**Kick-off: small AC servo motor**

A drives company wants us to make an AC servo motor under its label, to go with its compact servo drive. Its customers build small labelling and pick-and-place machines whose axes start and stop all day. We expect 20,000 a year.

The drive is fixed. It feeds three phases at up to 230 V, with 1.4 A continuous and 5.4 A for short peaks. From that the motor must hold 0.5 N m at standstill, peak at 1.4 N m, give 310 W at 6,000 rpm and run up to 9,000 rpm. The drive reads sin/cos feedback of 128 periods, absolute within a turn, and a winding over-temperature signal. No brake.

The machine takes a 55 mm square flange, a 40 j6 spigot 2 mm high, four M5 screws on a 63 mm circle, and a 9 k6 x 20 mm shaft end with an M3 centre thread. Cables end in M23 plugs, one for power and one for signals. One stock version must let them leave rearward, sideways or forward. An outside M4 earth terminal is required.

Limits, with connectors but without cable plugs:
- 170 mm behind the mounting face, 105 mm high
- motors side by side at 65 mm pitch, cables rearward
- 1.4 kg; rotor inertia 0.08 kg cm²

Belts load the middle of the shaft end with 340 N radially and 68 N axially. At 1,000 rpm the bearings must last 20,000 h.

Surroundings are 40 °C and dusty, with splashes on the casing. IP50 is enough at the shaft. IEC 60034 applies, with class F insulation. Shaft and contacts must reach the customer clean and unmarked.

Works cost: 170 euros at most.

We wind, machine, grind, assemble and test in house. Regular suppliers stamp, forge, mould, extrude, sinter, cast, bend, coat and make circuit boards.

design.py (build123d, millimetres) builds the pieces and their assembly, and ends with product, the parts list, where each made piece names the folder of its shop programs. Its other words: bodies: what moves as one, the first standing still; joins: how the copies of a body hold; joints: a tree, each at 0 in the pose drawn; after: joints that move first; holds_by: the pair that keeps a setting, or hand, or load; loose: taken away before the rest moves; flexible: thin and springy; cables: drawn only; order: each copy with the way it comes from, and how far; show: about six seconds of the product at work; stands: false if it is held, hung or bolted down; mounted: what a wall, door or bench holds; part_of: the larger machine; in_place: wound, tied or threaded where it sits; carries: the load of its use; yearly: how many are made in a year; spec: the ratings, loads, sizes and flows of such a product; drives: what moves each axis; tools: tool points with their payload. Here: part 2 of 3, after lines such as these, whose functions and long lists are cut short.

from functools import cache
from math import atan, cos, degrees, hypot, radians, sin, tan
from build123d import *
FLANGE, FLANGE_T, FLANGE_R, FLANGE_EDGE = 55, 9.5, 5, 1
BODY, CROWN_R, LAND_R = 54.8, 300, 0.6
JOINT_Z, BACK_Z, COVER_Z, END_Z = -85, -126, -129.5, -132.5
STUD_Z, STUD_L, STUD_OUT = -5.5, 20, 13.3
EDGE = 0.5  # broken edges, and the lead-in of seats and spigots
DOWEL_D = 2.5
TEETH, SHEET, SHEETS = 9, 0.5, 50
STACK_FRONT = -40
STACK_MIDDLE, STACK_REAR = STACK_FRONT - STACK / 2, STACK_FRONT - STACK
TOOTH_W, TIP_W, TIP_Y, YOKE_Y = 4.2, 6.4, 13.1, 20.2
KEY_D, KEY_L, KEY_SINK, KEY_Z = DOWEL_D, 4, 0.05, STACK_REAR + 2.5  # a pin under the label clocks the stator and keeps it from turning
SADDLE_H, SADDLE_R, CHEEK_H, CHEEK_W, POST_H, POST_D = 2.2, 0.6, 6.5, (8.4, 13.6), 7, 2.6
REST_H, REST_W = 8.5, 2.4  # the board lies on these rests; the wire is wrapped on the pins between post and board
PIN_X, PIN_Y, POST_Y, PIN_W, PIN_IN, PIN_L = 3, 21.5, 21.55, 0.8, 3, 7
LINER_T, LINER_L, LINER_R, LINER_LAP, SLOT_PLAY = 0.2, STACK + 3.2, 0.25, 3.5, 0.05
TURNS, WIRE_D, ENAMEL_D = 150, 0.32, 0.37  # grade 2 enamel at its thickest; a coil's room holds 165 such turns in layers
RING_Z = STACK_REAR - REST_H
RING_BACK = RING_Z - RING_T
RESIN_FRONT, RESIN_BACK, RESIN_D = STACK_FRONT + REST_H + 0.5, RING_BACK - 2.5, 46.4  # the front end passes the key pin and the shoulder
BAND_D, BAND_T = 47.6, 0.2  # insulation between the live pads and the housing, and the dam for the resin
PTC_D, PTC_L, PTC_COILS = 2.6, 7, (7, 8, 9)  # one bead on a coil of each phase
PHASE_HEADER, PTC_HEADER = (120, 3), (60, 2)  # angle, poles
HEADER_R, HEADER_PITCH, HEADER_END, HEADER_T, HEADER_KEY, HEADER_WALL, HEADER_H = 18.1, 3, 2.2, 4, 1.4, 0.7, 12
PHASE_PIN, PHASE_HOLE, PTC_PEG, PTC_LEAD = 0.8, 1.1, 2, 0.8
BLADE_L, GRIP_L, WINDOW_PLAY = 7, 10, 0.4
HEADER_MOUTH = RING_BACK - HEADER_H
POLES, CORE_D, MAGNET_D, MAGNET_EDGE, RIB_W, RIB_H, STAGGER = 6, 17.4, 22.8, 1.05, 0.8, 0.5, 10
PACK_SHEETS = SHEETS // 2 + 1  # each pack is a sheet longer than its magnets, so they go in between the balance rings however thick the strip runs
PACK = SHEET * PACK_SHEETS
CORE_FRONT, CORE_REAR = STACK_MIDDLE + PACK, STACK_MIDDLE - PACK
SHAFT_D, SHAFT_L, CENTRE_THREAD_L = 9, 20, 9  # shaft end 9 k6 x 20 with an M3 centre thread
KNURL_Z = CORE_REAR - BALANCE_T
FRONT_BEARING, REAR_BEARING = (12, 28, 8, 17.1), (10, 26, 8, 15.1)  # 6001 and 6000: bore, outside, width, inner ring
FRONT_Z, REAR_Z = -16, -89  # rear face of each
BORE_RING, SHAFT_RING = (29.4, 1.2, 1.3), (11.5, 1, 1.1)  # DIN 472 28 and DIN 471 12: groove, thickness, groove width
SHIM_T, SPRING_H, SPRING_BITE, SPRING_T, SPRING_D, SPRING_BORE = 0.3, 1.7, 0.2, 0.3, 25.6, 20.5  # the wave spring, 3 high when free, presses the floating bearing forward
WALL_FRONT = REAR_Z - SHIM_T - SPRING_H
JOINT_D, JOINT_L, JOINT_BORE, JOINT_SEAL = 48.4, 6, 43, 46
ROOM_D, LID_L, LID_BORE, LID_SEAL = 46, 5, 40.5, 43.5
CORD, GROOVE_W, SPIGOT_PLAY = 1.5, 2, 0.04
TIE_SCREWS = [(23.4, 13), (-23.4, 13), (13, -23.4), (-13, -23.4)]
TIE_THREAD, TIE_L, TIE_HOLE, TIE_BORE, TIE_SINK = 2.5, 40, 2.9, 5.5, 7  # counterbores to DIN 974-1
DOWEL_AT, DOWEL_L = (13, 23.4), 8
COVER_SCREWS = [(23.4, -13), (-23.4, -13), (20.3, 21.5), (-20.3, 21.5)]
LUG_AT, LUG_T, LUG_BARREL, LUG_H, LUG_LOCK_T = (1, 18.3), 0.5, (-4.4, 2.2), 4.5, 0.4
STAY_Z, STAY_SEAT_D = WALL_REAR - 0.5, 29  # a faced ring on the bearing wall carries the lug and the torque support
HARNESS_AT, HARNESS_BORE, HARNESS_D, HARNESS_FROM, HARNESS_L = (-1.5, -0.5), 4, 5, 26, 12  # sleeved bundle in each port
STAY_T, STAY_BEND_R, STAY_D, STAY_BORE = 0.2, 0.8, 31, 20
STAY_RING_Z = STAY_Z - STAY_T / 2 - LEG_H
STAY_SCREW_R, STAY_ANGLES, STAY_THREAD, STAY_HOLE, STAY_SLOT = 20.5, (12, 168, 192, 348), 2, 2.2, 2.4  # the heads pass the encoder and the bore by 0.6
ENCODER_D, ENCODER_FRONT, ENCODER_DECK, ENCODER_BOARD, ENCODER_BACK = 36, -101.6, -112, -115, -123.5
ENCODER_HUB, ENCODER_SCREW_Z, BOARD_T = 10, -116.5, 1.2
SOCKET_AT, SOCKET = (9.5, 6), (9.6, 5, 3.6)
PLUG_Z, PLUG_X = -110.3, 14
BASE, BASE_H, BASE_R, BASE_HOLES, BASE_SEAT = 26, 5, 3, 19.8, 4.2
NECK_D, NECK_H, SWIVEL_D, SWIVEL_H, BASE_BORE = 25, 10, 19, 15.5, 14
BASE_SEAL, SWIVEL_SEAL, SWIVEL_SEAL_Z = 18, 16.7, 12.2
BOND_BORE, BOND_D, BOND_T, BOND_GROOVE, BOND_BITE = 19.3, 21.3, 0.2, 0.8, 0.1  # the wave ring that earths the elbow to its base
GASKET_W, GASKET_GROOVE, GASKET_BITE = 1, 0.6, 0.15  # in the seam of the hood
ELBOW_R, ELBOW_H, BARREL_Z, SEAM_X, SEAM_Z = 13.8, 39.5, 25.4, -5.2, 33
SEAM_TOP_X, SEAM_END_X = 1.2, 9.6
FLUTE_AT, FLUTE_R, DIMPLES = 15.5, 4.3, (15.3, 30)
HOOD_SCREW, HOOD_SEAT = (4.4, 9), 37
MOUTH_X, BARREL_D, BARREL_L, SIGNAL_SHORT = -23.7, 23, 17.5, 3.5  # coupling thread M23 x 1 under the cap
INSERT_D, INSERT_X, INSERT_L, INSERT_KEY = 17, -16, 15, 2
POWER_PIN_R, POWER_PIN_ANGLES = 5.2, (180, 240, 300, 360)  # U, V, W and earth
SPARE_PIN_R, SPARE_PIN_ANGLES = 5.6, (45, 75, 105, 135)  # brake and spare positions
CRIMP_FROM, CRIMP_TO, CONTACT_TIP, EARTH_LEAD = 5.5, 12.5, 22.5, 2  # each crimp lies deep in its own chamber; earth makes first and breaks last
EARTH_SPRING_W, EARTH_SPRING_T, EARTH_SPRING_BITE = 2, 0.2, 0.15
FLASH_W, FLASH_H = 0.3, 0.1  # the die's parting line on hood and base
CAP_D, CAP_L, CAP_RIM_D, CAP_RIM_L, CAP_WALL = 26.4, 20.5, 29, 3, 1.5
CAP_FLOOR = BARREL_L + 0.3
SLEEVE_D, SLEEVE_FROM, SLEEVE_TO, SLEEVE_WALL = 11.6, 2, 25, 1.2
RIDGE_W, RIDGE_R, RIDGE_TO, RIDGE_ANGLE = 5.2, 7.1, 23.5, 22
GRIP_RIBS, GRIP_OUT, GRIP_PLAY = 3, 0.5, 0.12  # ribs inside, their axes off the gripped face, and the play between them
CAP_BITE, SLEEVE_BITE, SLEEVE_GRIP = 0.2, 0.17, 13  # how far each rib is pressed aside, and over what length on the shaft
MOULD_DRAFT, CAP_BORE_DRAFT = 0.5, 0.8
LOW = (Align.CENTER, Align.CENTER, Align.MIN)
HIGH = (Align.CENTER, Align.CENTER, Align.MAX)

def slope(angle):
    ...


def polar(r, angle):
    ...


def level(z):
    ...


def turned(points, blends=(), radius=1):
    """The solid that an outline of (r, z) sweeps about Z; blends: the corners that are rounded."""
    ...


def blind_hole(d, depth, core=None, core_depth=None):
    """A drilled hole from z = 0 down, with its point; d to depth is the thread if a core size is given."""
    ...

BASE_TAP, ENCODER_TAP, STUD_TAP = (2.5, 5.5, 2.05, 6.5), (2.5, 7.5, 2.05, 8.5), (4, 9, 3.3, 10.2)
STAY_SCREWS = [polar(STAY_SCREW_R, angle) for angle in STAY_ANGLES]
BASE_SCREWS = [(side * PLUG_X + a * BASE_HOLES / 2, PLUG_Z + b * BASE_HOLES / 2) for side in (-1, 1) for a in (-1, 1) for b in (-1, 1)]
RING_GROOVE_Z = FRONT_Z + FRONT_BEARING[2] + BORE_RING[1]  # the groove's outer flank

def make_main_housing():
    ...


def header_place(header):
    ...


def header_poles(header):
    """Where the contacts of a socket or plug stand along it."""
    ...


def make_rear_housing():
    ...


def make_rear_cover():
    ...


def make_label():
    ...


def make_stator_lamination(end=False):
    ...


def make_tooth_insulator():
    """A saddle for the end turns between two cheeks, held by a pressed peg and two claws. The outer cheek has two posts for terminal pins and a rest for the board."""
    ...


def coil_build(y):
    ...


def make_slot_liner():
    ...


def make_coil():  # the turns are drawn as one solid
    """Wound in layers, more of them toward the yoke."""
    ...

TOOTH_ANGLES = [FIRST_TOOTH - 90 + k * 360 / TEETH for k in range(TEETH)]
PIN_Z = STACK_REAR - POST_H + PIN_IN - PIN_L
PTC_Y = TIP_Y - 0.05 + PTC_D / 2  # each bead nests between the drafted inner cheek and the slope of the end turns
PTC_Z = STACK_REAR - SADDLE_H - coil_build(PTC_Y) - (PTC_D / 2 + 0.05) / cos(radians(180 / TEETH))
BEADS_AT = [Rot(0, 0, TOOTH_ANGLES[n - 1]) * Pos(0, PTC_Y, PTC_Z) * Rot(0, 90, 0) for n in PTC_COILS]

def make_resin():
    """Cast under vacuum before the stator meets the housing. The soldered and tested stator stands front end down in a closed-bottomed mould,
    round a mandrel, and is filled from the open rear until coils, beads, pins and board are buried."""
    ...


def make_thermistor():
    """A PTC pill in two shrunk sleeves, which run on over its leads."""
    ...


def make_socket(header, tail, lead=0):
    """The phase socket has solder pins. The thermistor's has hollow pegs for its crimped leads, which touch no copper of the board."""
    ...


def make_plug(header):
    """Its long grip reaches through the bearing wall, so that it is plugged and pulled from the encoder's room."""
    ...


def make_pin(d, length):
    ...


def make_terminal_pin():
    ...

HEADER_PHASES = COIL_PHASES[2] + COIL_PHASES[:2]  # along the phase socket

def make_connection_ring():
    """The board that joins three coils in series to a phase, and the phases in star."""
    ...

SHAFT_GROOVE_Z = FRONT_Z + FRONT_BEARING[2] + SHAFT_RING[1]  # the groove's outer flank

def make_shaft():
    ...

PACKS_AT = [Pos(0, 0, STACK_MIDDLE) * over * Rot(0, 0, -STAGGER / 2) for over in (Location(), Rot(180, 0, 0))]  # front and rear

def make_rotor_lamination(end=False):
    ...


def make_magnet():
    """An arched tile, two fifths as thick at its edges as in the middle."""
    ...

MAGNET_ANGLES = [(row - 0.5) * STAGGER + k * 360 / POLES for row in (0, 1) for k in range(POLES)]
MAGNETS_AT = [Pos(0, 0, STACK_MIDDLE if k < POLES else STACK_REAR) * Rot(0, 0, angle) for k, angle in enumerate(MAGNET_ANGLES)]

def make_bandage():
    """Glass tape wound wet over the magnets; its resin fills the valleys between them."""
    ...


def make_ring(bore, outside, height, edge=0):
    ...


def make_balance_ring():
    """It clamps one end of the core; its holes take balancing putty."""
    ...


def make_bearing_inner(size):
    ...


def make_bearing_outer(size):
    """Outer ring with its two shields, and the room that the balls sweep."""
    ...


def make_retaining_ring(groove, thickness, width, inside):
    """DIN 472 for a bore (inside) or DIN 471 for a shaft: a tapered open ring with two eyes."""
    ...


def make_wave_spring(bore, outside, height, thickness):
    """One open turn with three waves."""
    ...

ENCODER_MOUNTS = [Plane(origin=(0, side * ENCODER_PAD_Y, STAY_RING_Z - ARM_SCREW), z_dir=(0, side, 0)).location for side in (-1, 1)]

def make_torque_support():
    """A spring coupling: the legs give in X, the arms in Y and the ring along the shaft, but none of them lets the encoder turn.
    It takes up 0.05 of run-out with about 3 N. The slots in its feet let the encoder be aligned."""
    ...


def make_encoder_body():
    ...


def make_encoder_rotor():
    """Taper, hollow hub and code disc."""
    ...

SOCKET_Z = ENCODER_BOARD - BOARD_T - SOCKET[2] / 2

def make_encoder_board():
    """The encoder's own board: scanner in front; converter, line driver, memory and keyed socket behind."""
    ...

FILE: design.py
def plug_blade(play=0):
    with BuildPart() as blade:
        Box(SOCKET[0] - 1.2 + play, SOCKET[1], 2 + play)
        with Locations((1.5, 0, -1.1)):
            Box(1.2 + play, SOCKET[1], 0.6 + play)
    return blade.part


def make_encoder_plug():
    with BuildPart() as plug:
        add(plug_blade())
        with Locations((0, SOCKET[1] / 2 + 0.5, 0)):
            Box(SOCKET[0], 2, SOCKET[2] - 0.4)
    return plug.part


def make_encoder_cap():
    r = ENCODER_D / 2
    with BuildPart() as cap:
        add(turned([(r, ENCODER_BOARD), (r, ENCODER_BACK), (4, ENCODER_BACK), (4, ENCODER_BACK + 1), (r - 1.2, ENCODER_BACK + 1), (r - 1.2, ENCODER_BOARD)], blends=(1,)))
        with Locations((SOCKET_AT[0] - SOCKET[0] / 2 - 0.5, SOCKET_AT[1] - SOCKET[1] / 2 - 0.5, ENCODER_BACK)):
            Box(r, r, ENCODER_BOARD - ENCODER_BACK, align=(Align.MIN,) * 3, mode=Mode.SUBTRACT)
    return cap.part


def make_earth_lug():
    """A ring lug for M3 with its crimp barrel bent up."""
    with BuildPart() as lug:
        with BuildSketch():
            Circle(2.8)
            SlotCenterPoint((LUG_BARREL[0] * 0.6, LUG_BARREL[1] * 0.6), (LUG_BARREL[0] * 0.2, LUG_BARREL[1] * 0.2), 2.8)
            Circle(1.6, mode=Mode.SUBTRACT)
        extrude(amount=-LUG_T)
        with Locations((*LUG_BARREL, -LUG_T)):
            Cylinder(1.3, LUG_H, align=HIGH)
    return lug.part


# ======================================================================== connectors
def make_connector_base():
    swivel, seal = SWIVEL_D / 2, SWIVEL_SEAL_Z
    with BuildPart() as base:
        with BuildSketch():
            RectangleRounded(BASE, BASE, BASE_R)
        extrude(amount=BASE_H + 1.4)
        add(turned([(0, 0), (BASE, 0), (BASE, BASE_H - 0.3), (15, BASE_H - 0.3), (NECK_D / 2, BASE_H + 1.4), (0, BASE_H + 1.4)]), mode=Mode.INTERSECT)
        add(turned([(0, BASE_H), (NECK_D / 2, BASE_H), (NECK_D / 2, NECK_H), (swivel, NECK_H), (swivel, seal - 1), (SWIVEL_SEAL / 2, seal - 1), (SWIVEL_SEAL / 2, seal + 1),
                    (swivel, seal + 1), (swivel, SWIVEL_H - 1.2), (swivel + 0.5, SWIVEL_H - 1.2), (swivel, SWIVEL_H), (0, SWIVEL_H)]))
        Cylinder(BASE_BORE / 2, SWIVEL_H, align=LOW, mode=Mode.SUBTRACT)
        with Locations((0, BASE / 2, EDGE), (0, -BASE / 2, EDGE)):
            Box(FLASH_W, 2 * FLASH_H, BASE_H - EDGE, align=LOW)
        add(make_ring(BASE_SEAL - 0.2, BASE_SEAL + 3.8, 1.2), mode=Mode.SUBTRACT)
        with Locations((0, 0, NECK_H - BOND_GROOVE)):
            add(make_ring(SWIVEL_D, BOND_D + 0.3, BOND_GROOVE), mode=Mode.SUBTRACT)
        with GridLocations(BASE_HOLES, BASE_HOLES, 2, 2):
            Cylinder(2.9 / 2, BASE_H, align=LOW, mode=Mode.SUBTRACT)
            with Locations((0, 0, BASE_SEAT)):
                Cylinder(2.75, NECK_H - BASE_SEAT, align=LOW, mode=Mode.SUBTRACT)
    return base.part


def elbow_section(x, half_w, low, high, top_r, low_r):
    with BuildSketch(Plane.YZ.offset(x)) as section:
        with Locations((0, low)):
            Rectangle(2 * half_w, high - low, align=(Align.CENTER, Align.MIN))
        fillet(section.vertices().group_by(Axis.Y)[-1], top_r)
        fillet(section.vertices().group_by(Axis.Y)[0], low_r)
    return section.sketch


# From the mouth to the seam: x, half width, underside, top, upper and lower corner radius
HOOD_ROWS = [(MOUTH_X, 13.5, 11, 39, 12.6, 11), (-19.5, 13.7, 10.1, 39.4, 9.8, 8), (-15, ELBOW_R, 9.8, ELBOW_H, 7, 5),
             (-10, ELBOW_R, 10, ELBOW_H, 4.4, 2.8), (SEAM_X, ELBOW_R, 10.1, ELBOW_H, 3.4, 1.5)]


@cache
def elbow_back():
    """The elbow behind the seam: straight sides and a round back."""
    low, top_r, low_r = HOOD_ROWS[-1][2], *HOOD_ROWS[-1][4:]
    with BuildPart() as back:
        with BuildSketch(level(low)):
            with BuildLine():
                Polyline((0, ELBOW_R), (-ELBOW_R, ELBOW_R), (-ELBOW_R, -ELBOW_R), (0, -ELBOW_R))
                ThreePointArc((0, -ELBOW_R), (ELBOW_R, 0), (0, ELBOW_R))
            make_face()
        extrude(amount=ELBOW_H - low)
        for end, radius in ((-1, top_r), (0, low_r)):
            fillet([e for e in back.edges().group_by(Axis.Z)[end] if e.center().X > -ELBOW_R + 1], radius)
        split(bisect_by=Plane.YZ.offset(SEAM_X))
    return back.part


def elbow_flutes():
    with BuildPart() as flutes:
        with Locations(polar(FLUTE_AT, 45), polar(FLUTE_AT, -45)):
            Cylinder(FLUTE_R, ELBOW_H, align=LOW)
    return flutes.part


def shell_side(gap=0, lift=0):
    """All that lies behind and under the seam between hood and swivel shell; gap and lift move the seam into the hood."""
    with BuildPart() as side:
        with BuildSketch(Plane.XZ):
            with BuildLine():
                seam = SEAM_Z + lift
                start, top = (SEAM_X - gap, BARREL_Z - 2), (SEAM_TOP_X - gap, seam)
                TangentArc(start, top, tangent=(0, 1))
                Polyline(top, (SEAM_END_X - 2.5, seam), (SEAM_END_X - gap, seam + 1.5), (SEAM_END_X - gap, ELBOW_H + 1), (BASE, ELBOW_H + 1), (BASE, 0), (SEAM_X - gap, 0), start)
            make_face()
        extrude(amount=BASE, both=True)
        Cylinder(11.2 + gap, SWIVEL_H + 1 + gap, align=LOW)
    return side.part


def elbow_chamber(grow=0):
    """The room for the leads; grown, it bounds the gasket."""
    floor = SWIVEL_H + 2.5 - 2 * grow
    with BuildPart() as chamber:
        with BuildSketch(level(floor)):
            Circle(9.8 + grow)
            with Locations((-4.5, 0)):
                RectangleRounded(12 + 2 * grow, 2 * (ELBOW_R + grow) - 4.6, 3 + grow)
            with Locations((HOOD_SCREW[0], HOOD_SCREW[1]), (HOOD_SCREW[0], -HOOD_SCREW[1])):
                Circle(2.4 - 0.7 * grow, mode=Mode.SUBTRACT)
        extrude(amount=HOOD_SEAT - 1.5 + grow - floor)
    return chamber.part


def elbow_room():
    with BuildPart() as room:
        add(elbow_chamber())
        with Locations((0, 0, SWIVEL_H)):
            Cylinder(BASE_BORE / 2 + 0.5, 3, align=LOW)
        with Locations(Pos(0, 0, BARREL_Z) * Rot(0, -90, 0)):
            Cylinder(INSERT_D / 2 - 0.8, -INSERT_X, align=LOW)
    return room.part


def gasket_groove(width):
    with BuildPart() as groove:
        add(shell_side(GASKET_GROOVE, GASKET_GROOVE))
        add(elbow_chamber(width), mode=Mode.INTERSECT)
    return groove.part


def make_hood_gasket():
    """One closed loop in the hood's groove; the shell squeezes it by a fifth."""
    with BuildPart() as gasket:
        add(gasket_groove(GASKET_W))
        add(shell_side(-GASKET_BITE, -GASKET_BITE), mode=Mode.SUBTRACT)
        add(elbow_room(), mode=Mode.SUBTRACT)
    return gasket.part


HOOD_TAP = (2.5, 7, 2.05, 8)


def make_swivel_shell():
    swivel = SWIVEL_D / 2 + 0.05
    with BuildPart() as shell:
        add(elbow_back())
        with Locations((0, 0, HOOD_ROWS[-1][2])):
            Cylinder(11.2, SWIVEL_H + 1 - HOOD_ROWS[-1][2], align=LOW)
        add(shell_side(), mode=Mode.INTERSECT)
        add(elbow_flutes(), mode=Mode.SUBTRACT)
        add(elbow_room(), mode=Mode.SUBTRACT)
        add(turned([(0, 0), (swivel, 0), (swivel, SWIVEL_H - 1.25), (swivel + 0.55, SWIVEL_H - 1.25), (swivel + 0.55, SWIVEL_H + 0.05), (0, SWIVEL_H + 0.05)]), mode=Mode.SUBTRACT)
        with Locations(*[(HOOD_SCREW[0], side * HOOD_SCREW[1], SEAM_Z) for side in (-1, 1)]):
            add(blind_hole(*HOOD_TAP), mode=Mode.SUBTRACT)
        for side in (-1, 1):  # ejector marks in the flutes
            with Locations(*[Pos(*polar(FLUTE_AT, side * 45), z) * Rot(0, 0, -side * 92) * Rot(0, 90, 0) for z in DIMPLES]):
                Cylinder(0.9, FLUTE_R + 0.4, align=LOW, mode=Mode.SUBTRACT)
    return shell.part


def make_hood(short):
    """The barrel with its M23 thread, and the hood that closes the swivel shell; the signal hood is shorter."""
    squeeze = 1 - short / (SEAM_X - MOUTH_X)
    along = Pos(0, 0, BARREL_Z) * Rot(0, -90, 0)
    mouth, insert = -MOUTH_X - short, -INSERT_X - short
    with BuildPart() as hood:
        loft([elbow_section(SEAM_X + (x - SEAM_X) * squeeze, *row) for x, *row in HOOD_ROWS])
        add(elbow_back())
        add(shell_side(0.15), mode=Mode.SUBTRACT)
        with Locations((-max(15 * squeeze, NECK_D / 2 + EDGE), 0, 0)):  # the chin clears the base's neck
            Box(15, BASE + 4, 11.9, align=(Align.MIN, Align.CENTER, Align.MIN), mode=Mode.SUBTRACT)
        with BuildSketch(level(BARREL_Z - FLASH_W / 2)):
            edge = [(SEAM_X + (min(x, SEAM_X - 0.5) - SEAM_X) * squeeze, half_w + FLASH_H) for x, half_w, *_ in HOOD_ROWS]
            Polygon(*[(x, -y) for x, y in edge], *edge[::-1], align=None)
        extrude(amount=FLASH_W)
        add(gasket_groove(GASKET_W + 0.2), mode=Mode.SUBTRACT)
        add(elbow_room(), mode=Mode.SUBTRACT)
        with Locations(along):
            add(turned([(0, mouth), (BARREL_D / 2, mouth), (BARREL_D / 2, mouth + BARREL_L - 0.6), (BARREL_D / 2 - 0.6, mouth + BARREL_L), (0, mouth + BARREL_L)]))
            add(turned([(0, insert), (INSERT_D / 2, insert), (INSERT_D / 2, mouth + 3), (10.2, mouth + 3), (10.2, mouth + BARREL_L), (0, mouth + BARREL_L)]), mode=Mode.SUBTRACT)
        with Locations((-insert, 0, BARREL_Z + INSERT_D / 2)):  # the key that clocks the insert
            Box(mouth + 3 - insert, INSERT_KEY - 0.1, INSERT_KEY - 0.1, align=(Align.MAX, Align.CENTER, Align.CENTER))
        for side in (-1, 1):
            with BuildSketch(level(HOOD_SEAT)):
                with Locations((HOOD_SCREW[0], side * (HOOD_SCREW[1] + 4))):
                    SlotCenterToCenter(8, 6, rotation=90)
            extrude(amount=ELBOW_H - HOOD_SEAT, mode=Mode.SUBTRACT)
            with Locations((HOOD_SCREW[0], side * HOOD_SCREW[1], SEAM_Z)):
                Cylinder(2.7 / 2, ELBOW_H - SEAM_Z, align=LOW, mode=Mode.SUBTRACT)
    return hood.part


POWER_PINS, SPARE_PINS = [polar(POWER_PIN_R, a) for a in POWER_PIN_ANGLES], [polar(SPARE_PIN_R, a) for a in SPARE_PIN_ANGLES]
SIGNAL_PINS = [polar(5.6, 270 + 40 * k) for k in range(-4, 5)] + [polar(2.2, 270 + 120 * k) for k in range(3)]  # nine round three
THICK_CONTACT, THIN_CONTACT = (2, 3), (1, 1.8)  # pin and crimp barrel


def make_insert(cavities, earthed=False):
    """The contact carrier; it stands along Z with its keyway on top. earthed: with a window for the spring beside the earth contact."""
    with BuildPart() as insert:
        Cylinder(INSERT_D / 2, INSERT_L, align=LOW)
        chamfer(insert.edges().filter_by(GeomType.CIRCLE), EDGE)
        with Locations((0, INSERT_D / 2)):
            Box(INSERT_KEY, INSERT_KEY, INSERT_L, align=LOW, mode=Mode.SUBTRACT)
        for places, (pin, barrel) in cavities:
            with Locations(*places):
                Cylinder(pin / 2, INSERT_L, align=LOW, mode=Mode.SUBTRACT)
                Cylinder(barrel / 2, CRIMP_TO, align=LOW, mode=Mode.SUBTRACT)
        if earthed:
            with Locations((INSERT_D / 2, 0, CRIMP_FROM)):
                Box(INSERT_D - 2 * POWER_PIN_R, EARTH_SPRING_W + 0.1, CRIMP_TO - CRIMP_FROM, align=LOW, mode=Mode.SUBTRACT)
    return insert.part


def make_contact(pin, barrel, tip=CONTACT_TIP):
    return turned([(0, CRIMP_FROM), (barrel / 2, CRIMP_FROM), (barrel / 2, CRIMP_TO), (pin / 2, CRIMP_TO), (pin / 2, tip - pin / 2), (pin / 5, tip), (0, tip)])


def make_earth_spring():
    """A bow that stands on the earth contact's barrel and presses on the bore of the hood."""
    foot, crown = POWER_PIN_R + THICK_CONTACT[1] / 2, INSERT_D / 2 + EARTH_SPRING_BITE - EARTH_SPRING_T / 2
    with BuildPart() as spring:
        with BuildSketch(Plane.XZ):
            with BuildLine():
                ThreePointArc((foot, CRIMP_FROM + 0.3), (crown, (CRIMP_FROM + CRIMP_TO) / 2), (foot, CRIMP_TO - 0.3))
            trace(line_width=EARTH_SPRING_T)
        extrude(amount=EARTH_SPRING_W / 2, both=True)
    return spring.part


def grip_ribs(r, bite, start, full, top):
    """Ribs that rise out of the wall from z = start, and from z = full to top bite evenly into a round of radius r."""
    with BuildPart() as ribs:
        with PolarLocations(r + GRIP_OUT, GRIP_RIBS, 30):
            add(turned([(0, start), (0.1, start), (GRIP_OUT + bite, full), (GRIP_OUT + bite, top), (0, top)]))
    return ribs.part


def make_connector_cap():
    """Pushed over the M23 thread; three ribs grip it, and the skirt springs between them."""
    lean, bore, skirt = slope(MOULD_DRAFT), BARREL_D / 2 + GRIP_PLAY, CAP_L - CAP_RIM_L
    floor, rim, flare = CAP_FLOOR, CAP_RIM_D / 2, slope(CAP_BORE_DRAFT)
    with BuildPart() as cap:
        add(turned([(bore + floor * flare + 0.4, 0), (CAP_D / 2 - skirt * lean / 2, 0), (CAP_D / 2 + skirt * lean / 2, skirt), (rim, skirt),
                    (rim - 0.05, CAP_L - 0.4), (rim - 0.45, CAP_L), (rim - CAP_WALL, CAP_L), (rim - CAP_WALL - 0.5, floor + CAP_WALL),
                    (0, floor + CAP_WALL), (0, floor), (bore, floor), (bore + (floor - 0.5) * flare, 0.5)], blends=(10,), radius=0.4))
        add(grip_ribs(BARREL_D / 2, CAP_BITE, 2, BARREL_L - 0.6, floor + 0.3))
    return cap.part


def sleeve_form(r, ridge_r, ridge_w, tip, ridge_tip, nose):
    """A drafted thimble with a channel for a key along +Y; r and the ridge are given at the mouth."""
    lean = slope(MOULD_DRAFT)
    narrow = (tip - SLEEVE_FROM) * lean
    with BuildPart() as form:
        with BuildSketch(Plane.XZ) as ridge:
            Polygon((-ridge_w / 2, SLEEVE_FROM), (ridge_w / 2, SLEEVE_FROM), (ridge_w / 2 - narrow, ridge_tip), (narrow - ridge_w / 2, ridge_tip), align=None)
            fillet(ridge.vertices().group_by(Axis.Y)[-1], ridge_w / 2 - narrow - 0.1)
        extrude(amount=-ridge_r - 1)
        add(turned([(0, SLEEVE_FROM), (ridge_r, SLEEVE_FROM), (ridge_r - narrow, tip), (0, tip)]), mode=Mode.INTERSECT)
        add(turned([(0, SLEEVE_FROM), (r, SLEEVE_FROM), (r - narrow, tip), (0, tip)], blends=(2,), radius=nose))
    return form.part


def sleeve_outside():
    return sleeve_form(SLEEVE_D / 2, RIDGE_R, RIDGE_W, SLEEVE_TO, RIDGE_TO, 2.5)


def sleeve_inside():
    mouth = SHAFT_D / 2 + GRIP_PLAY + (SHAFT_L - EDGE - SLEEVE_FROM) * slope(MOULD_DRAFT)
    with BuildPart() as inside:
        add(sleeve_form(mouth, RIDGE_R - 1.1, RIDGE_W - 2, SLEEVE_TO - SLEEVE_WALL, RIDGE_TO - 1.1, 1.3))
        add(grip_ribs(SHAFT_D / 2, SLEEVE_BITE, SLEEVE_FROM + 2, SHAFT_L - EDGE - SLEEVE_GRIP, SLEEVE_TO), mode=Mode.SUBTRACT)
    return inside.part


def make_shaft_sleeve():
    """It fits the keyed shaft too, and grips the shaft's end with three ribs."""
    with BuildPart() as sleeve:
        add(sleeve_outside())
        add(sleeve_inside(), mode=Mode.SUBTRACT)
    return sleeve.part


# ======================================================================== standard parts
def make_pan_screw(d, length):
    """ISO 7045."""
    head, height = {2.5: (5, 2.1), 3: (5.6, 2.4)}[d]
    with BuildPart() as screw:
        Cylinder(head / 2, height, align=LOW)
        fillet(screw.edges().sort_by(Axis.Z)[-1], height * 0.55)
        Cylinder(d / 2, length, align=HIGH)
        chamfer(screw.edges().sort_by(Axis.Z)[0], d * 0.12)
        with BuildSketch(level(height)):
            Rectangle(d * 0.9, d * 0.22)
            Rectangle(d * 0.22, d * 0.9)
        extrude(amount=-height * 0.55, mode=Mode.SUBTRACT)
    return screw.part


def make_cap_screw(d, length):
    """ISO 4762."""
    head, key = {2: (3.8, 1.5), 2.5: (4.5, 2), 3: (5.5, 2.5)}[d]
    with BuildPart() as screw:
        Cylinder(head / 2, d, align=LOW)
        chamfer(screw.edges().sort_by(Axis.Z)[-1], d * 0.09)
        Cylinder(d / 2, length, align=HIGH)
        chamfer(screw.edges().sort_by(Axis.Z)[0], d * 0.12)
        with BuildSketch(level(d)):
            RegularPolygon(key / 2, 6, major_radius=False)
        extrude(amount=-d * 0.55, mode=Mode.SUBTRACT)
    return screw.part


NUT_H, WASHER_T, LOCK_T = 3.2, 0.8, 0.9  # M4


def make_earth_stud():
    """ISO 4026 M4."""
    with BuildPart() as stud:
        Cylinder(2, STUD_L, align=HIGH)
        chamfer(stud.edges().filter_by(GeomType.CIRCLE), 0.4)
        with BuildSketch():
            RegularPolygon(1, 6, major_radius=False)
        extrude(amount=-2.5, mode=Mode.SUBTRACT)
    return stud.part


def make_earth_nut():
    """ISO 4032 M4."""
    with BuildPart() as nut:
        with BuildSketch():
            RegularPolygon(3.5, 6, major_radius=False)
        extrude(amount=NUT_H)
        add(turned([(2, 0), (3.45, 0), (4.1, 0.43), (4.1, NUT_H - 0.43), (3.45, NUT_H), (2, NUT_H)]), mode=Mode.INTERSECT)
    return nut.part


def make_lock_washer():
    """DIN 127 for M4, pressed flat."""
    with BuildPart() as washer:
        add(make_ring(4.1, 7.6, LOCK_T, 0.15))
        Box(0.5, 4, LOCK_T, align=(Align.CENTER, Align.MIN, Align.MIN), mode=Mode.SUBTRACT)
    return washer.part


def make_toothed_washer():
    """DIN 6797 A for M3, pressed flat."""
    with BuildPart() as washer:
        with BuildSketch():
            Circle(3)
            Circle(1.6, mode=Mode.SUBTRACT)
            with PolarLocations(3, 6):
                Rectangle(1.4, 1.2, mode=Mode.SUBTRACT)
        extrude(amount=LUG_LOCK_T)
    return washer.part


def make_o_ring(bore):
    with BuildPart() as ring:
        Torus((bore + CORD) / 2, CORD / 2)
    return ring.part


# ======================================================================== places
AXIS_Z = FLANGE / 2
MOTOR = Location(Plane(origin=(0, 0, AXIS_Z), x_dir=(0, 1, 0), z_dir=(1, 0, 0)))
REARWARD = Rot(0, 180, 0)
POWER, SIGNAL = Pos(PLUG_Z, -PLUG_X, FLANGE), Pos(PLUG_Z, PLUG_X, FLANGE)
STUD = Pos(STUD_Z, 0, FLANGE)
TEETH_AT = [MOTOR * Rot(0, 0, angle) for angle in TOOTH_ANGLES]
HARNESS = {kind: (side * (PLUG_X + HARNESS_AT[0]), PLUG_Z + HARNESS_AT[1]) for kind, side in (("Power", -1), ("Signal", 1))}
EARTH_STACK = WASHER_T + LOCK_T + NUT_H


def at(z, x=0, y=0):
    return MOTOR * Pos(x, y, z)


def barrel(connector, x):
    """A place on a connector's barrel axis, with Z pointing out of the mouth and Y up."""
    return connector * Location(Plane(origin=(x, 0, BARREL_Z), x_dir=(0, -1, 0), z_dir=(-1, 0, 0)))


POWER_INSERT, SIGNAL_INSERT = barrel(POWER, INSERT_X), barrel(SIGNAL, INSERT_X + SIGNAL_SHORT)

if __name__ == "__main__":
    stator_sheet, rotor_sheet, insulator, liner, coil = make_stator_lamination(), make_rotor_lamination(), make_tooth_insulator(), make_slot_liner(), make_coil()
    stator_end, rotor_end, bead = make_stator_lamination(end=True), make_rotor_lamination(end=True), make_thermistor()
    terminal, magnet, balance_ring = make_terminal_pin(), make_magnet(), make_balance_ring()
    base, shell, cap = make_connector_base(), make_swivel_shell(), make_connector_cap()
    thick_contact, thin_contact = make_contact(*THICK_CONTACT), make_contact(*THIN_CONTACT)
    tie_screw, cover_screw, stay_screw = make_cap_screw(TIE_THREAD, TIE_L), make_pan_screw(3, 8), make_cap_screw(STAY_THREAD, 4)
    mount_screw, base_screw, hood_screw = make_pan_screw(2.5, 6), make_pan_screw(2.5, 8), make_pan_screw(2.5, 10)
    base_seal, swivel_seal = make_o_ring(BASE_SEAL), make_o_ring(SWIVEL_SEAL)
    sleeving, gasket = make_ring(HARNESS_BORE, HARNESS_D, HARNESS_L), make_hood_gasket()
    bond_spring = make_wave_spring(BOND_BORE, BOND_D, HOOD_ROWS[-1][2] - NECK_H + BOND_GROOVE + 2 * BOND_BITE, BOND_T)
    nut, washer, lock_washer = make_earth_nut(), make_ring(4.3, 9, WASHER_T), make_lock_washer()
    assembly = Compound(children=[
        MOTOR * make_main_housing(),  # Main housing-1
        MOTOR * make_rear_housing(),  # Rear housing-1
        MOTOR * make_rear_cover(),  # Rear cover-1
        MOTOR * make_label(),  # Rating label-1
        at(JOINT_Z - DOWEL_L / 2, *DOWEL_AT) * make_pin(DOWEL_D, DOWEL_L),  # Dowel-1
        at(KEY_Z, BODY / 2 - KEY_SINK - KEY_L) * Rot(0, 90, 0) * make_pin(KEY_D, KEY_L),  # Key pin-1
        at(JOINT_Z + JOINT_L / 2) * make_o_ring(JOINT_SEAL),  # Housing seal-1
        at(BACK_Z + LID_L / 2) * make_o_ring(LID_SEAL),  # Cover seal-1
        *[at(BACK_Z + TIE_SINK, x, y) * REARWARD * tie_screw for x, y in TIE_SCREWS],  # Housing screw
        *[at(COVER_Z, x, y) * REARWARD * cover_screw for x, y in COVER_SCREWS],  # Cover screw
        *[tooth * Pos(0, 0, STACK_REAR + k * SHEET) * stator_sheet for tooth in TEETH_AT for k in range(SHEETS - 1)],  # Stator lamination
        *[tooth * Pos(0, 0, STACK_FRONT - SHEET) * stator_end for tooth in TEETH_AT],  # Stator end lamination
        *[tooth * end * insulator for tooth in TEETH_AT for end in (Pos(0, 0, STACK_FRONT), Pos(0, 0, STACK_REAR) * REARWARD)],  # Tooth insulator
        *[tooth * Pos(0, 0, STACK_MIDDLE) * side * liner for tooth in TEETH_AT for side in (Location(), REARWARD)],  # Slot liner
        *[tooth * Pos(0, 0, STACK_MIDDLE) * coil for tooth in TEETH_AT],  # Coil
        *[tooth * Pos(x, PIN_Y, PIN_Z) * terminal for tooth in TEETH_AT for x in (PIN_X, -PIN_X)],  # Terminal pin
        at(RESIN_BACK) * make_ring(BAND_D - 2 * BAND_T, BAND_D, STACK_REAR - RESIN_BACK),  # Insulating band-1
        MOTOR * make_resin(),  # Potting resin-1
        *[MOTOR * place * bead for place in BEADS_AT],  # Thermistor
        at(RING_BACK) * make_connection_ring(),  # Connection ring-1
        at(RING_BACK) * header_place(PHASE_HEADER) * make_socket(PHASE_HEADER, PHASE_PIN),  # Phase socket-1
        at(RING_BACK) * header_place(PTC_HEADER) * make_socket(PTC_HEADER, PTC_PEG, PTC_LEAD),  # Thermistor socket-1
        at(HEADER_MOUTH) * header_place(PHASE_HEADER) * make_plug(PHASE_HEADER),  # Phase plug-1
        at(HEADER_MOUTH) * header_place(PTC_HEADER) * make_plug(PTC_HEADER),  # Thermistor plug-1
        MOTOR * make_shaft(),  # Shaft-1
        *[MOTOR * pack * Pos(0, 0, k * SHEET) * rotor_sheet for pack in PACKS_AT for k in range(PACK_SHEETS - 1)],  # Rotor lamination
        *[MOTOR * pack * Pos(0, 0, PACK - SHEET) * rotor_end for pack in PACKS_AT],  # Rotor end lamination
        *[MOTOR * place * magnet for place in MAGNETS_AT],  # Magnet
        MOTOR * make_bandage(),  # Magnet bandage-1
        *[at(z) * balance_ring for z in (CORE_FRONT, KNURL_Z)],  # Balance ring
        at(FRONT_Z) * make_bearing_inner(FRONT_BEARING),  # Front bearing inner-1
        at(FRONT_Z) * make_bearing_outer(FRONT_BEARING),  # Front bearing outer-1
        at(REAR_Z) * make_bearing_inner(REAR_BEARING),  # Rear bearing inner-1
        at(REAR_Z) * make_bearing_outer(REAR_BEARING),  # Rear bearing outer-1
        at(RING_GROOVE_Z - BORE_RING[1]) * make_retaining_ring(*BORE_RING[:2], 2.9, True),  # Bore retaining ring-1
        at(SHAFT_GROOVE_Z - SHAFT_RING[1]) * make_retaining_ring(*SHAFT_RING[:2], 1.8, False),  # Shaft retaining ring-1
        at(REAR_Z - SHIM_T) * make_ring(SPRING_BORE, SPRING_D + 0.2, SHIM_T),  # Shim-1
        at(WALL_FRONT - SPRING_BITE / 2) * make_wave_spring(SPRING_BORE, SPRING_D, SPRING_H + SPRING_BITE, SPRING_T),  # Wave spring-1
        MOTOR * make_encoder_body(),  # Encoder body-1
        MOTOR * make_encoder_rotor(),  # Encoder rotor-1
        MOTOR * make_encoder_board(),  # Encoder board-1
        MOTOR * make_encoder_cap(),  # Encoder cap-1
        at(SOCKET_Z, SOCKET_AT[0], SOCKET_AT[1] + 1) * make_encoder_plug(),  # Encoder plug-1
        at(ENCODER_SCREW_Z) * REARWARD * make_cap_screw(3, 30),  # Encoder screw-1
        at(STAY_RING_Z) * make_torque_support(),  # Torque support-1
        *[MOTOR * pad * Pos(0, 0, STAY_T) * mount_screw for pad in ENCODER_MOUNTS],  # Encoder mount screw
        *[at(STAY_Z - STAY_T, x, y) * REARWARD * stay_screw for x, y in STAY_SCREWS],  # Support screw
        at(STAY_Z, *LUG_AT) * make_earth_lug(),  # Earth lug-1
        at(STAY_Z - LUG_T - LUG_LOCK_T, *LUG_AT) * make_toothed_washer(),  # Toothed washer-1
        at(STAY_Z - LUG_T - LUG_LOCK_T, *LUG_AT) * REARWARD * make_pan_screw(3, 6),  # Lug screw-1
        *[Pos(z, x, AXIS_Z + HARNESS_FROM) * sleeving for x, z in HARNESS.values()],  # Harness sleeve
        POWER * base,  # Power base-1
        SIGNAL * base,  # Signal base-1
        POWER * shell,  # Power shell-1
        SIGNAL * shell,  # Signal shell-1
        POWER * make_hood(0),  # Power hood-1
        SIGNAL * make_hood(SIGNAL_SHORT),  # Signal hood-1
        POWER_INSERT * make_insert([(POWER_PINS, THICK_CONTACT), (SPARE_PINS, THIN_CONTACT)], earthed=True),  # Power insert-1
        SIGNAL_INSERT * make_insert([(SIGNAL_PINS, THIN_CONTACT)]),  # Signal insert-1
        *[POWER_INSERT * Pos(x, y) * thick_contact for x, y in POWER_PINS[:3]],  # Power contact
        POWER_INSERT * Pos(*POWER_PINS[3]) * make_contact(*THICK_CONTACT, CONTACT_TIP + EARTH_LEAD),  # Earth contact-1
        POWER_INSERT * make_earth_spring(),  # Earth spring-1
        *[SIGNAL_INSERT * Pos(x, y) * thin_contact for x, y in SIGNAL_PINS],  # Signal contact
        *[POWER_INSERT * Pos(x, y) * thin_contact for x, y in SPARE_PINS],  # Signal contact
        *[connector * Pos(0, 0, 1.2 - CORD / 2) * base_seal for connector in (POWER, SIGNAL)],  # Base seal
        POWER * Pos(0, 0, SWIVEL_SEAL_Z) * swivel_seal,  # Power swivel seal-1
        SIGNAL * Pos(0, 0, SWIVEL_SEAL_Z) * swivel_seal,  # Signal swivel seal-1
        POWER * Pos(0, 0, NECK_H - BOND_GROOVE - BOND_BITE) * bond_spring,  # Power bonding spring-1
        SIGNAL * Pos(0, 0, NECK_H - BOND_GROOVE - BOND_BITE) * bond_spring,  # Signal bonding spring-1
        POWER * gasket,  # Power hood gasket-1
        SIGNAL * gasket,  # Signal hood gasket-1

        *[Pos(z, x, FLANGE + BASE_SEAT) * base_screw for x, z in BASE_SCREWS],  # Base screw
        *[connector * Pos(HOOD_SCREW[0], side * HOOD_SCREW[1], HOOD_SEAT) * hood_screw for connector in (POWER, SIGNAL) for side in (-1, 1)],  # Hood screw
        STUD * Pos(0, 0, STUD_OUT) * make_earth_stud(),  # Earth stud-1
        *[STUD * Pos(0, 0, k * EARTH_STACK) * washer for k in (0, 1)],  # Earth washer
        *[STUD * Pos(0, 0, k * EARTH_STACK + WASHER_T) * lock_washer for k in (0, 1)],  # Lock washer
        *[STUD * Pos(0, 0, (k + 1) * EARTH_STACK - NUT_H) * Rot(0, 0, 25 * k + 35) * nut for k in (0, 1)],  # Earth nut
        barrel(POWER, MOUTH_X) * cap,  # Connector cap-1
        barrel(SIGNAL, MOUTH_X + SIGNAL_SHORT) * cap,  # Connector cap-2
        MOTOR * Rot(0, 0, 90 - RIDGE_ANGLE) * make_shaft_sleeve(),  # Shaft sleeve-1
    ])


# ======================================================================== product
def copies(name, count, first=1):
    return [f"{name}-{k}" for k in range(first, first + count)]


def point(place, x=0, y=0, z=0):
    return [round(v, 2) for v in (place * Pos(x, y, z)).position]


def thread(d, start, way, length, male=False):
    return {"male": male, "d": d, "pitch": {2.5: 0.45, 3: 0.5, 4: 0.7}[d], "from": list(start), "to": [s + w * length for s, w in zip(start, way)]}


FORE, AFT, UP = [1, 0, 0], [-1, 0, 0], [0, 0, 1]
STACKS = [[f"Stator end lamination-{k + 1}", *copies("Stator lamination", SHEETS - 1, k * (SHEETS - 1) + 1)[::-1]] for k in range(TEETH)]  # each from its end sheet on
PACKS = [[f"Rotor end lamination-{k + 1}", *copies("Rotor lamination", PACK_SHEETS - 1, k * (PACK_SHEETS - 1) + 1)[::-1]] for k in (0, 1)]
ROTOR_STACK, MAGNETS = PACKS[0] + PACKS[1], copies("Magnet", 2 * POLES)
POWER_CONTACTS = [*copies("Power contact", 3), "Earth contact-1", *copies("Signal contact", len(SPARE_PINS), len(SIGNAL_PINS) + 1)]
SIGNAL_CONTACTS = copies("Signal contact", len(SIGNAL_PINS))
CONNECTORS = (("Power", POWER_CONTACTS, 1), ("Signal", SIGNAL_CONTACTS, 2))
INSERTS = {"Power": ["Power insert-1", "Earth spring-1"], "Signal": ["Signal insert-1"]}
ENCODER = "optical sin/cos single-turn encoder, 128 periods, 36 mm, taper shaft, 7 to 12 V 60 mA"
RECEPTACLE = {"Power": "M23 rotatable angled receptacle, 8-pole 630 V 20 A", "Signal": "M23 rotatable angled receptacle, 12-pole 160 V 7 A"}
POWER_CARRIER = "M23 contact insert, 8-pole, with earthing spring"
LOCKED = (("Housing screw", 4, "Main housing-1"), ("Cover screw", 4, "Rear housing-1"), ("Base screw", 8, "Rear housing-1"),
          ("Support screw", 4, "Rear housing-1"), ("Encoder mount screw", 2, "Encoder body-1"), ("Encoder screw", 1, "Shaft-1"))
POTTED = (("Coil", TEETH), ("Tooth insulator", 2 * TEETH), ("Thermistor", len(PTC_COILS)), ("Insulating band", 1), ("Connection ring", 1), ("Thermistor socket", 1))
PLATED, BLACK, YELLOW = "#b4b5a4 metal", "#111214 paint", "#d9d422 plastic"


def pack_steps(sheets, way):
    """The stamping die stacks a pack as it blanks the sheets; assembly handles whole packs."""
    return [{"put": sheets[:1]}, *[{"put": [sheet], "from": way, "travel": 3} for sheet in sheets[1:]]]


def tooth_steps(k):
    outward = [0, -sin(radians(TOOTH_ANGLES[k])), cos(radians(TOOTH_ANGLES[k]))]
    aside = [0, outward[2], -outward[1]]
    return [{"put": [f"@tooth pack {k + 1}"]},
            {"put": [f"Tooth insulator-{2 * k + 1}"], "from": FORE, "travel": 8}, {"put": [f"Tooth insulator-{2 * k + 2}"], "from": AFT, "travel": 8},
            {"put": copies("Terminal pin", 2, 2 * k + 1), "from": AFT, "travel": 8},
            {"put": [f"Slot liner-{2 * k + 1}"], "from": aside, "travel": 10}, {"put": [f"Slot liner-{2 * k + 2}"], "from": [-v for v in aside], "travel": 10},
            {"put": [f"Coil-{k + 1}"], "in_place": "wound"}]


def magnet_step(k):
    y, z = polar(1, MAGNET_ANGLES[k])
    return {"put": [MAGNETS[k]], "from": [0, y, z], "travel": 10}


def wire(d, colour, start, strand, kind, pin):
    """A lead of a harness: from its plug or lug, through the sleeve in a connector's port and a chamber of the insert, into a contact's crimp."""
    x, z = (a + b for a, b in zip(HARNESS[kind], strand))
    return {"d": d, "finish": f"{colour} plastic", "through": [
        *[["frame", place, way] for place, way in start],
        *[["frame", point(MOTOR, x, y, z), UP] for y in (HARNESS_FROM, HARNESS_FROM + HARNESS_L)],
        *[[f"{kind.lower()} elbow", point(POWER_INSERT if kind == "Power" else SIGNAL_INSERT, *pin, depth), AFT] for depth in (0, CRIMP_FROM)]]}


def from_plug(header, pole):
    """Out of a plug's back, and outward past the encoder's front edge."""
    place, (x, _) = MOTOR * header_place(header), header_poles(header)[pole]
    return [(point(place, x, 0, HEADER_MOUTH - GRIP_L), AFT), (point(place, x, 1.2, ENCODER_FRONT - 1), AFT)]


def direction(place, x=0, y=0, z=0):
    return [round(v, 3) for v in (place * Pos(x, y, z)).position - place.position]


def potted(d, finish, *stations):
    """A wire inside the resin; each station is a frame, a point in it and a heading."""
    return {"d": d, "finish": finish, "through": [["frame", point(place, *spot), direction(place, *way)] for place, spot, way in stations]}


def coil_end(tooth, side):
    """The winding wire from the coil's rear end, over the cheek, to its terminal pin."""
    y = YOKE_Y - 1.5  # its three soldered turns round the pin are left out
    return potted(WIRE_D, "copper", (tooth, (side * 1.5, y, STACK_REAR - SADDLE_H - coil_build(y)), (0, 0, -1)),
                  (tooth, (side * PIN_X, PIN_Y - PIN_W / 2, RING_Z + (REST_H - POST_H) / 2), (0, 1, 0)))


def bead_leads():
    """The three beads in series, and the two ends of their chain through the hollow pegs of the socket."""
    teeth, socket, end = [TEETH_AT[n - 1] for n in PTC_COILS], MOTOR * header_place(PTC_HEADER), PTC_L / 2
    along, under, back = (-1, 0, 0), (0, HEADER_R, RING_Z + 2), (end + 2, (PTC_Y + HEADER_R) / 2, PTC_Z)
    pegs = [(socket, (x, 0, RING_Z + 0.8), (0, 0, -1)) for x, _ in header_poles(PTC_HEADER)]
    chains = [*[[(a, (-end, PTC_Y, PTC_Z), along), (b, (end, PTC_Y, PTC_Z), along)] for a, b in zip(teeth, teeth[1:])],
              [(teeth[2], (-end, PTC_Y, PTC_Z), along), pegs[0]],
              [(teeth[0], (end, PTC_Y, PTC_Z), (1, 0, 0)), (teeth[0], back, (0, 1, 0)), *[(tooth, under, along) for tooth in teeth], pegs[1]]]
    return [potted(PTC_LEAD, "white plastic", *chain) for chain in chains]


# Supply: the drive in its cabinet feeds U, V and W with up to 230 V, 1.4 A at stall and 5.4 A at peak, through the power
# connector, three leads of 0.5 mm2, the phase plug and its socket on the connection ring. It holds the safe stop, which cuts these phases. There is no brake.
# Earth: the leading contact of the power connector, a lead of 0.5 mm2, the lug on the bearing wall. The earth spring joins that contact to the hood,
# and a bonding spring each elbow to its base. A second terminal stands outside on the flange.
# Encoder: 7 to 12 V, 60 mA from the drive; supply, ground, sine, cosine, their references and the data pair on eight wires from the encoder plug.
# Thermistor: three beads in series, doubly insulated from the winding; two wires from the thermistor plug to the signal connector.
# The drive reads them, limits the current and has the fuses.
# Each harness is crimped, pinned into its hood and tested aside; its plugs and lug then pass the base's bore and the port.
CABLES = [
    *[wire(1.4, colour, from_plug(PHASE_HEADER, HEADER_PHASES.index(phase)), polar(1.1, 45 + 90 * k), "Power", POWER_PINS[k])
      for k, (phase, colour) in enumerate(zip("UVW", ("black", "brown", "grey")))],
    wire(1.4, "green", [(point(MOTOR, LUG_AT[0] + LUG_BARREL[0], LUG_AT[1] + LUG_BARREL[1], STAY_Z - LUG_T - LUG_H), AFT)], polar(1.1, 315), "Power", POWER_PINS[3]),
    *[wire(PTC_LEAD, "white", from_plug(PTC_HEADER, k), (0.4 * side, 0), "Signal", SIGNAL_PINS[9 + k]) for k, side in enumerate((-1, 1))],
    *[wire(0.7, colour, [(point(MOTOR, SOCKET_AT[0] + k - 3.5, SOCKET_AT[1] + SOCKET[1] / 2 + 2.5, SOCKET_Z), UP)], polar(1.4, 200 + 45 * k), "Signal", SIGNAL_PINS[7 - k])
      for k, colour in enumerate(("red", "blue", "white", "brown", "pink", "black", "grey", "green"))],
    *bead_leads(),
    *[coil_end(tooth, side) for tooth in TEETH_AT for side in (-1, 1)],
]

product = {
    "name": "AC servo motor, 55 mm flange, 0.5 N m",
    "yearly": 20000,
    "pieces": {
        "Main housing": {"folder": "main_housing", "material": "aluminium A380", "finish": BLACK},
        "Rear housing": {"folder": "rear_housing", "material": "aluminium A380", "finish": BLACK},
        "Rear cover": {"folder": "rear_cover", "material": "aluminium A380", "finish": BLACK},
        "Shaft": {"folder": "shaft", "material": "steel C45", "finish": "steel"},
        "Stator lamination": {"folder": "stator_lamination", "material": "electrical steel M400-50A", "finish": "steel"},
        "Rotor lamination": {"folder": "rotor_lamination", "material": "electrical steel M400-50A", "finish": "steel"},
        "Stator end lamination": {"folder": "stator_end_lamination", "material": "electrical steel M400-50A", "finish": "steel"},
        "Rotor end lamination": {"folder": "rotor_end_lamination", "material": "electrical steel M400-50A", "finish": "steel"},
        "Tooth insulator": {"folder": "tooth_insulator", "material": "PBT-GF30 V0", "finish": "#e8e2d0 plastic"},
        "Connection ring": {"folder": "connection_ring", "material": "FR4", "finish": "green plastic"},
        "Balance ring": {"folder": "balance_ring", "material": "aluminium 6061-T6", "finish": "aluminium"},
        "Torque support": {"folder": "torque_support", "material": "stainless spring steel 301", "finish": "stainless steel"},
        "Connector cap": {"folder": "connector_cap", "material": "LDPE", "finish": YELLOW, "flexible": True},
        "Shaft sleeve": {"folder": "shaft_sleeve", "material": "LDPE", "finish": YELLOW, "flexible": True},
        "Coil": {"bought": f"enamelled copper winding wire {WIRE_D} mm, grade 2, {ENAMEL_D} overall, class F, {TURNS} turns", "material": "copper", "finish": "copper", "grams": 8.7},
        "Slot liner": {"bought": f"aramid-polyester slot insulation {LINER_T}, creased strip with two flaps", "material": "aramid paper", "finish": "white plastic", "grams": 0.15},
        "Insulating band": {"bought": "aramid insulating tape 0.2 x 12.6, class F", "material": "aramid paper", "finish": "white plastic", "grams": 0.4},  # its ends overlap
        "Terminal pin": {"bought": "tinned brass square wire terminal pin 0.8 x 0.8 x 7", "material": "brass", "finish": "tin", "grams": 0.04},
        "Potting resin": {"bought": "clear epoxy casting resin, class F", "material": "epoxy resin", "finish": "clear", "grams": 18},
        "Thermistor": {"bought": "bead of a triple PTC thermistor 130 C, DIN 44082, double sleeved, reinforced insulation 4 kV", "finish": "blue plastic", "grams": 0.1},
        "Phase socket": {"bought": "keyed wire-to-board socket, 3-pole, 3 mm pitch, 250 V 7 A, closed base", "material": "PA6-GF30 V0", "finish": "black plastic", "grams": 0.8},
        "Phase plug": {"bought": "keyed crimp plug, 3-pole, 3 mm pitch, 250 V 7 A", "material": "PA6-GF30 V0", "finish": "black plastic", "grams": 0.8},
        "Thermistor socket": {"bought": "keyed crimp socket, 2-pole, 3 mm pitch, sealed, with board pegs", "material": "PA6-GF30 V0", "finish": "white plastic", "grams": 0.5},
        "Thermistor plug": {"bought": "keyed crimp plug, 2-pole, 3 mm pitch", "material": "PA6-GF30 V0", "finish": "white plastic", "grams": 0.5},
        "Magnet": {"bought": "NdFeB arc magnet N45UH, nickel plated, 8.9 x 2.7 x 12.5", "material": "NdFeB", "finish": "nickel", "grams": 1.88},
        "Magnet bandage": {"bought": "resin-impregnated glass banding tape 0.2", "material": "glass fibre tape", "finish": "#c9b977 plastic", "grams": 0.7},
        "Front bearing inner": {"bought": "BEARING 6001"}, "Front bearing outer": {"bought": "BEARING 6001"},
        "Rear bearing inner": {"bought": "BEARING 6000"}, "Rear bearing outer": {"bought": "BEARING 6000"},  # both are 2Z, C3, with high-temperature grease
        "Bore retaining ring": {"bought": "DIN 472 retaining ring 28 x 1.2", "material": "spring steel", "finish": "blackened steel", "grams": 1.8, "flexible": True},
        "Shaft retaining ring": {"bought": "DIN 471 retaining ring 12 x 1", "material": "spring steel", "finish": "blackened steel", "grams": 0.5, "flexible": True},
        "Shim": {"bought": "bearing shim 20.5 x 25.8 x 0.3", "material": "spring steel", "finish": "steel", "grams": 0.45},
        "Wave spring": {"bought": "wave spring washer for a 26 mm bearing, free height 3, 40 N at 1.7", "material": "spring steel", "finish": "blackened steel", "grams": 0.45, "flexible": True},
        "Encoder body": {"bought": ENCODER, "material": "aluminium", "finish": "aluminium", "grams": 40,
                         "threads": [thread(2.5, point(pad), direction(pad, z=-1), ENCODER_TAP[1]) for pad in ENCODER_MOUNTS]},
        "Encoder rotor": {"bought": ENCODER, "material": "stainless steel", "finish": "stainless steel", "grams": 12},
        "Encoder board": {"bought": ENCODER, "finish": "green plastic", "grams": 5},
        "Encoder cap": {"bought": ENCODER, "material": "steel", "finish": "zinc steel", "grams": 12},
        "Encoder plug": {"bought": "keyed crimp plug, 8-pole, 1 mm pitch", "material": "PA6-GF30 V0", "finish": "white plastic", "grams": 0.3},
        "Harness sleeve": {"bought": "heat-shrink cable sleeve, 4 mm shrunk", "material": "silicone", "finish": "black rubber", "grams": 0.1},
        "Earth lug": {"bought": "tinned copper ring lug M3, 90 degrees, 0.5 mm2", "material": "copper", "finish": "tin", "grams": 0.4},
        **{f"{kind} {part}": {"bought": RECEPTACLE[kind], "material": "zinc", "finish": PLATED, "grams": grams}
           for kind in RECEPTACLE for part, grams in (("base", 28), ("hood", 48))},
        **{f"{kind} shell": {"bought": RECEPTACLE[kind], "material": "zinc", "finish": PLATED, "grams": 26,
                             "threads": [thread(2.5, (HOOD_SCREW[0], side * HOOD_SCREW[1], SEAM_Z), (0, 0, -1), HOOD_TAP[1]) for side in (-1, 1)]} for kind in RECEPTACLE},
        "Power insert": {"bought": POWER_CARRIER, "material": "PA6-GF30 V0", "finish": "dark grey plastic", "grams": 3.5},
        "Earth spring": {"bought": POWER_CARRIER, "material": "phosphor bronze", "finish": "tin", "grams": 0.03, "flexible": True},
        "Signal insert": {"bought": "M23 contact insert, 12-pole", "material": "PA6", "finish": "dark grey plastic", "grams": 3.5},
        "Power contact": {"bought": "crimp pin contact 2 mm, 20 A", "material": "brass", "finish": "gold", "grams": 0.7},
        "Earth contact": {"bought": "leading crimp pin contact 2 mm for protective earth, 20 A", "material": "brass", "finish": "gold", "grams": 0.75},
        "Signal contact": {"bought": "crimp pin contact 1 mm, 7 A", "material": "brass", "finish": "gold", "grams": 0.22},
        **{f"{name} seal": {"bought": f"ORING {bore}x{CORD}", "material": "rubber FKM"} for name, bore in (("Housing", JOINT_SEAL), ("Cover", LID_SEAL), ("Base", BASE_SEAL))},
        **{f"{kind} {part}": {"bought": RECEPTACLE[kind], "material": "rubber FKM", "finish": "black rubber", "grams": 0.2} for kind in RECEPTACLE for part in ("swivel seal", "hood gasket")},
        **{f"{kind} bonding spring": {"bought": RECEPTACLE[kind], "material": "phosphor bronze", "finish": "tin", "grams": 0.1, "flexible": True} for kind in RECEPTACLE},
        "Dowel": {"bought": f"ISO2338 {DOWEL_D}x{DOWEL_L}"}, "Key pin": {"bought": f"ISO2338 {KEY_D}x{KEY_L}"},
        "Housing screw": {"bought": f"ISO4762 M{TIE_THREAD}x{TIE_L}"}, "Cover screw": {"bought": "ISO7045 M3x8", "finish": "zinc steel"},
        "Encoder screw": {"bought": "ISO4762 M3x30"}, "Encoder mount screw": {"bought": "ISO7045 M2.5x6"},
        "Support screw": {"bought": f"ISO4762 M{STAY_THREAD}x4"}, "Lug screw": {"bought": "ISO7045 M3x6"},
        "Toothed washer": {"bought": "DIN 6797 A toothed lock washer M3", "material": "spring steel", "finish": "zinc steel", "grams": 0.05},
        "Base screw": {"bought": "ISO7045 M2.5x8", "finish": "zinc steel"}, "Hood screw": {"bought": "ISO7045 M2.5x10", "finish": "zinc steel"},
        "Earth stud": {"bought": f"ISO4026 M4x{STUD_L}", "finish": "zinc steel"}, "Earth nut": {"bought": "ISO4032 M4", "finish": "zinc steel"},
        "Earth washer": {"bought": "ISO7089 M4", "finish": "zinc steel"},
        "Lock washer": {"bought": "DIN 127 spring lock washer M4", "material": "spring steel", "finish": "zinc steel", "grams": 0.2},
        "Rating label": {"bought": "self-adhesive polyester label 50 x 26", "material": "PET", "finish": "light grey plastic", "grams": 0.2},
    },
    "bodies": {
        "frame": ["Main housing-1"],
        "rotor": ["Shaft-1", *ROTOR_STACK, *MAGNETS, "Magnet bandage-1", *copies("Balance ring", 2), "Front bearing inner-1", "Rear bearing inner-1",
                  "Shaft retaining ring-1", "Encoder rotor-1", "Encoder screw-1"],
        **{f"{kind.lower()} elbow": [f"{kind} shell-1", f"{kind} hood-1", f"{kind} hood gasket-1", *INSERTS[kind], *contacts, *copies("Hood screw", 2, 2 * n - 1)]
           for kind, contacts, n in CONNECTORS},
        "power cap": ["Connector cap-1"], "signal cap": ["Connector cap-2"], "sleeve": ["Shaft sleeve-1"],
    },
    "joins": [
        *[[a, b, "press"] for stack in STACKS + PACKS for a, b in zip(stack, stack[1:])],  # the interlocks
        *[[stack[SHEETS // 2], "Main housing-1", "press"] for stack in STACKS[::3]],
        *[[sheet, "Potting resin-1", "glue"] for stack in STACKS for sheet in (stack[0], stack[-1])],
        *[[f"Tooth insulator-{2 * k + n}", stack[end], "press"] for k, stack in enumerate(STACKS) for n, end in ((1, 0), (2, -1))],
        *[[piece, "Potting resin-1", "glue"] for name, count in POTTED for piece in copies(name, count)],
        *[[f"Slot liner-{k + 1}", f"Coil-{k // 2 + 1}", "glue"] for k in range(2 * TEETH)],
        *[[f"Terminal pin-{k + 1}", f"Tooth insulator-{k // 2 * 2 + 2}", "press"] for k in range(2 * TEETH)],
        *[[pin, "Connection ring-1", "solder"] for pin in (*copies("Terminal pin", 2 * TEETH), "Phase socket-1")],
        ["Rating label-1", "Main housing-1", "glue"], ["Dowel-1", "Main housing-1", "press"], ["Key pin-1", "Main housing-1", "press"],
        *[[piece, "Shaft-1", "press"] for piece in (*ROTOR_STACK, *copies("Balance ring", 2), "Front bearing inner-1", "Rear bearing inner-1")],
        *[[magnet, PACKS[k // POLES][end], "glue"] for k, magnet in enumerate(MAGNETS) for end in (1, -1)],
        *[["Magnet bandage-1", magnet, "glue"] for magnet in MAGNETS],
        ["Bore retaining ring-1", "Main housing-1", "snap"], ["Shaft retaining ring-1", "Shaft-1", "snap"],
        *[[screw, part, "glue"] for name, count, part in LOCKED for screw in copies(name, count)],  # thread lock; it also seals the four open holes under the bases
        # Each plug is held by its contacts and a friction latch
        ["Encoder plug-1", "Encoder board-1", "press"], ["Phase plug-1", "Phase socket-1", "press"], ["Thermistor plug-1", "Thermistor socket-1", "press"],
        *[[f"{kind} insert-1", f"{kind} hood-1", "press"] for kind in RECEPTACLE],  # it latches by catches that aren't drawn
        *[[contact, f"{kind} insert-1", "press"] for kind, contacts, _ in CONNECTORS for contact in contacts],  # they clip in by lances that aren't drawn
    ],
    "joints": [
        {"name": "shaft", "type": "hinge", "on": "frame", "moves": "rotor", "at": point(MOTOR), "axis": FORE},
        # Each elbow turns outward, away from its neighbour; its end stops lie inside the receptacle and aren't drawn
        {"name": "power swivel", "type": "hinge", "on": "frame", "moves": "power elbow", "at": point(POWER), "axis": UP, "range": [0, 180],
         "holds_by": ["Power swivel seal-1", "Power shell-1"]},
        {"name": "signal swivel", "type": "hinge", "on": "frame", "moves": "signal elbow", "at": point(SIGNAL), "axis": [0, 0, -1], "range": [0, 180],
         "holds_by": ["Signal swivel seal-1", "Signal shell-1"]},
        {"name": "power cap", "type": "slide", "on": "power elbow", "moves": "power cap", "at": point(POWER_INSERT), "axis": AFT, "range": [0, 30], "loose": True},
        {"name": "signal cap", "type": "slide", "on": "signal elbow", "moves": "signal cap", "at": point(SIGNAL_INSERT), "axis": AFT, "range": [0, 20], "loose": True, "after": {"power cap": 30}},
        {"name": "sleeve", "type": "slide", "on": "rotor", "moves": "sleeve", "at": point(MOTOR), "axis": FORE, "range": [0, 30], "loose": True},
    ],
    "drives": [{"joint": "shaft", "by": ["Coil-1", "Magnet-1"], "rated": 0.5, "peak": 1.4, "speed": 9000 * 6, "brake": False}],
    "tools": [{"on": "Shaft-1", "at": point(MOTOR, z=SHAFT_L / 2), "payload_kg": 35}],
    "carries": [{"on": ["Shaft-1"], "newtons": 340}],
    "cables": CABLES,
    "order": [
        *[{"group": f"tooth pack {k + 1}", "steps": pack_steps(STACKS[k], AFT)} for k in range(TEETH)],
        *[{"group": f"rotor pack {k + 1}", "steps": pack_steps(PACKS[k], way)} for k, way in enumerate((AFT, FORE))],
        *[{"group": f"tooth {k + 1}", "steps": tooth_steps(k)} for k in range(TEETH)],
        {"group": "board", "steps": [{"put": ["Connection ring-1"]}, {"put": ["Phase socket-1", "Thermistor socket-1"], "from": AFT, "travel": 5}]},
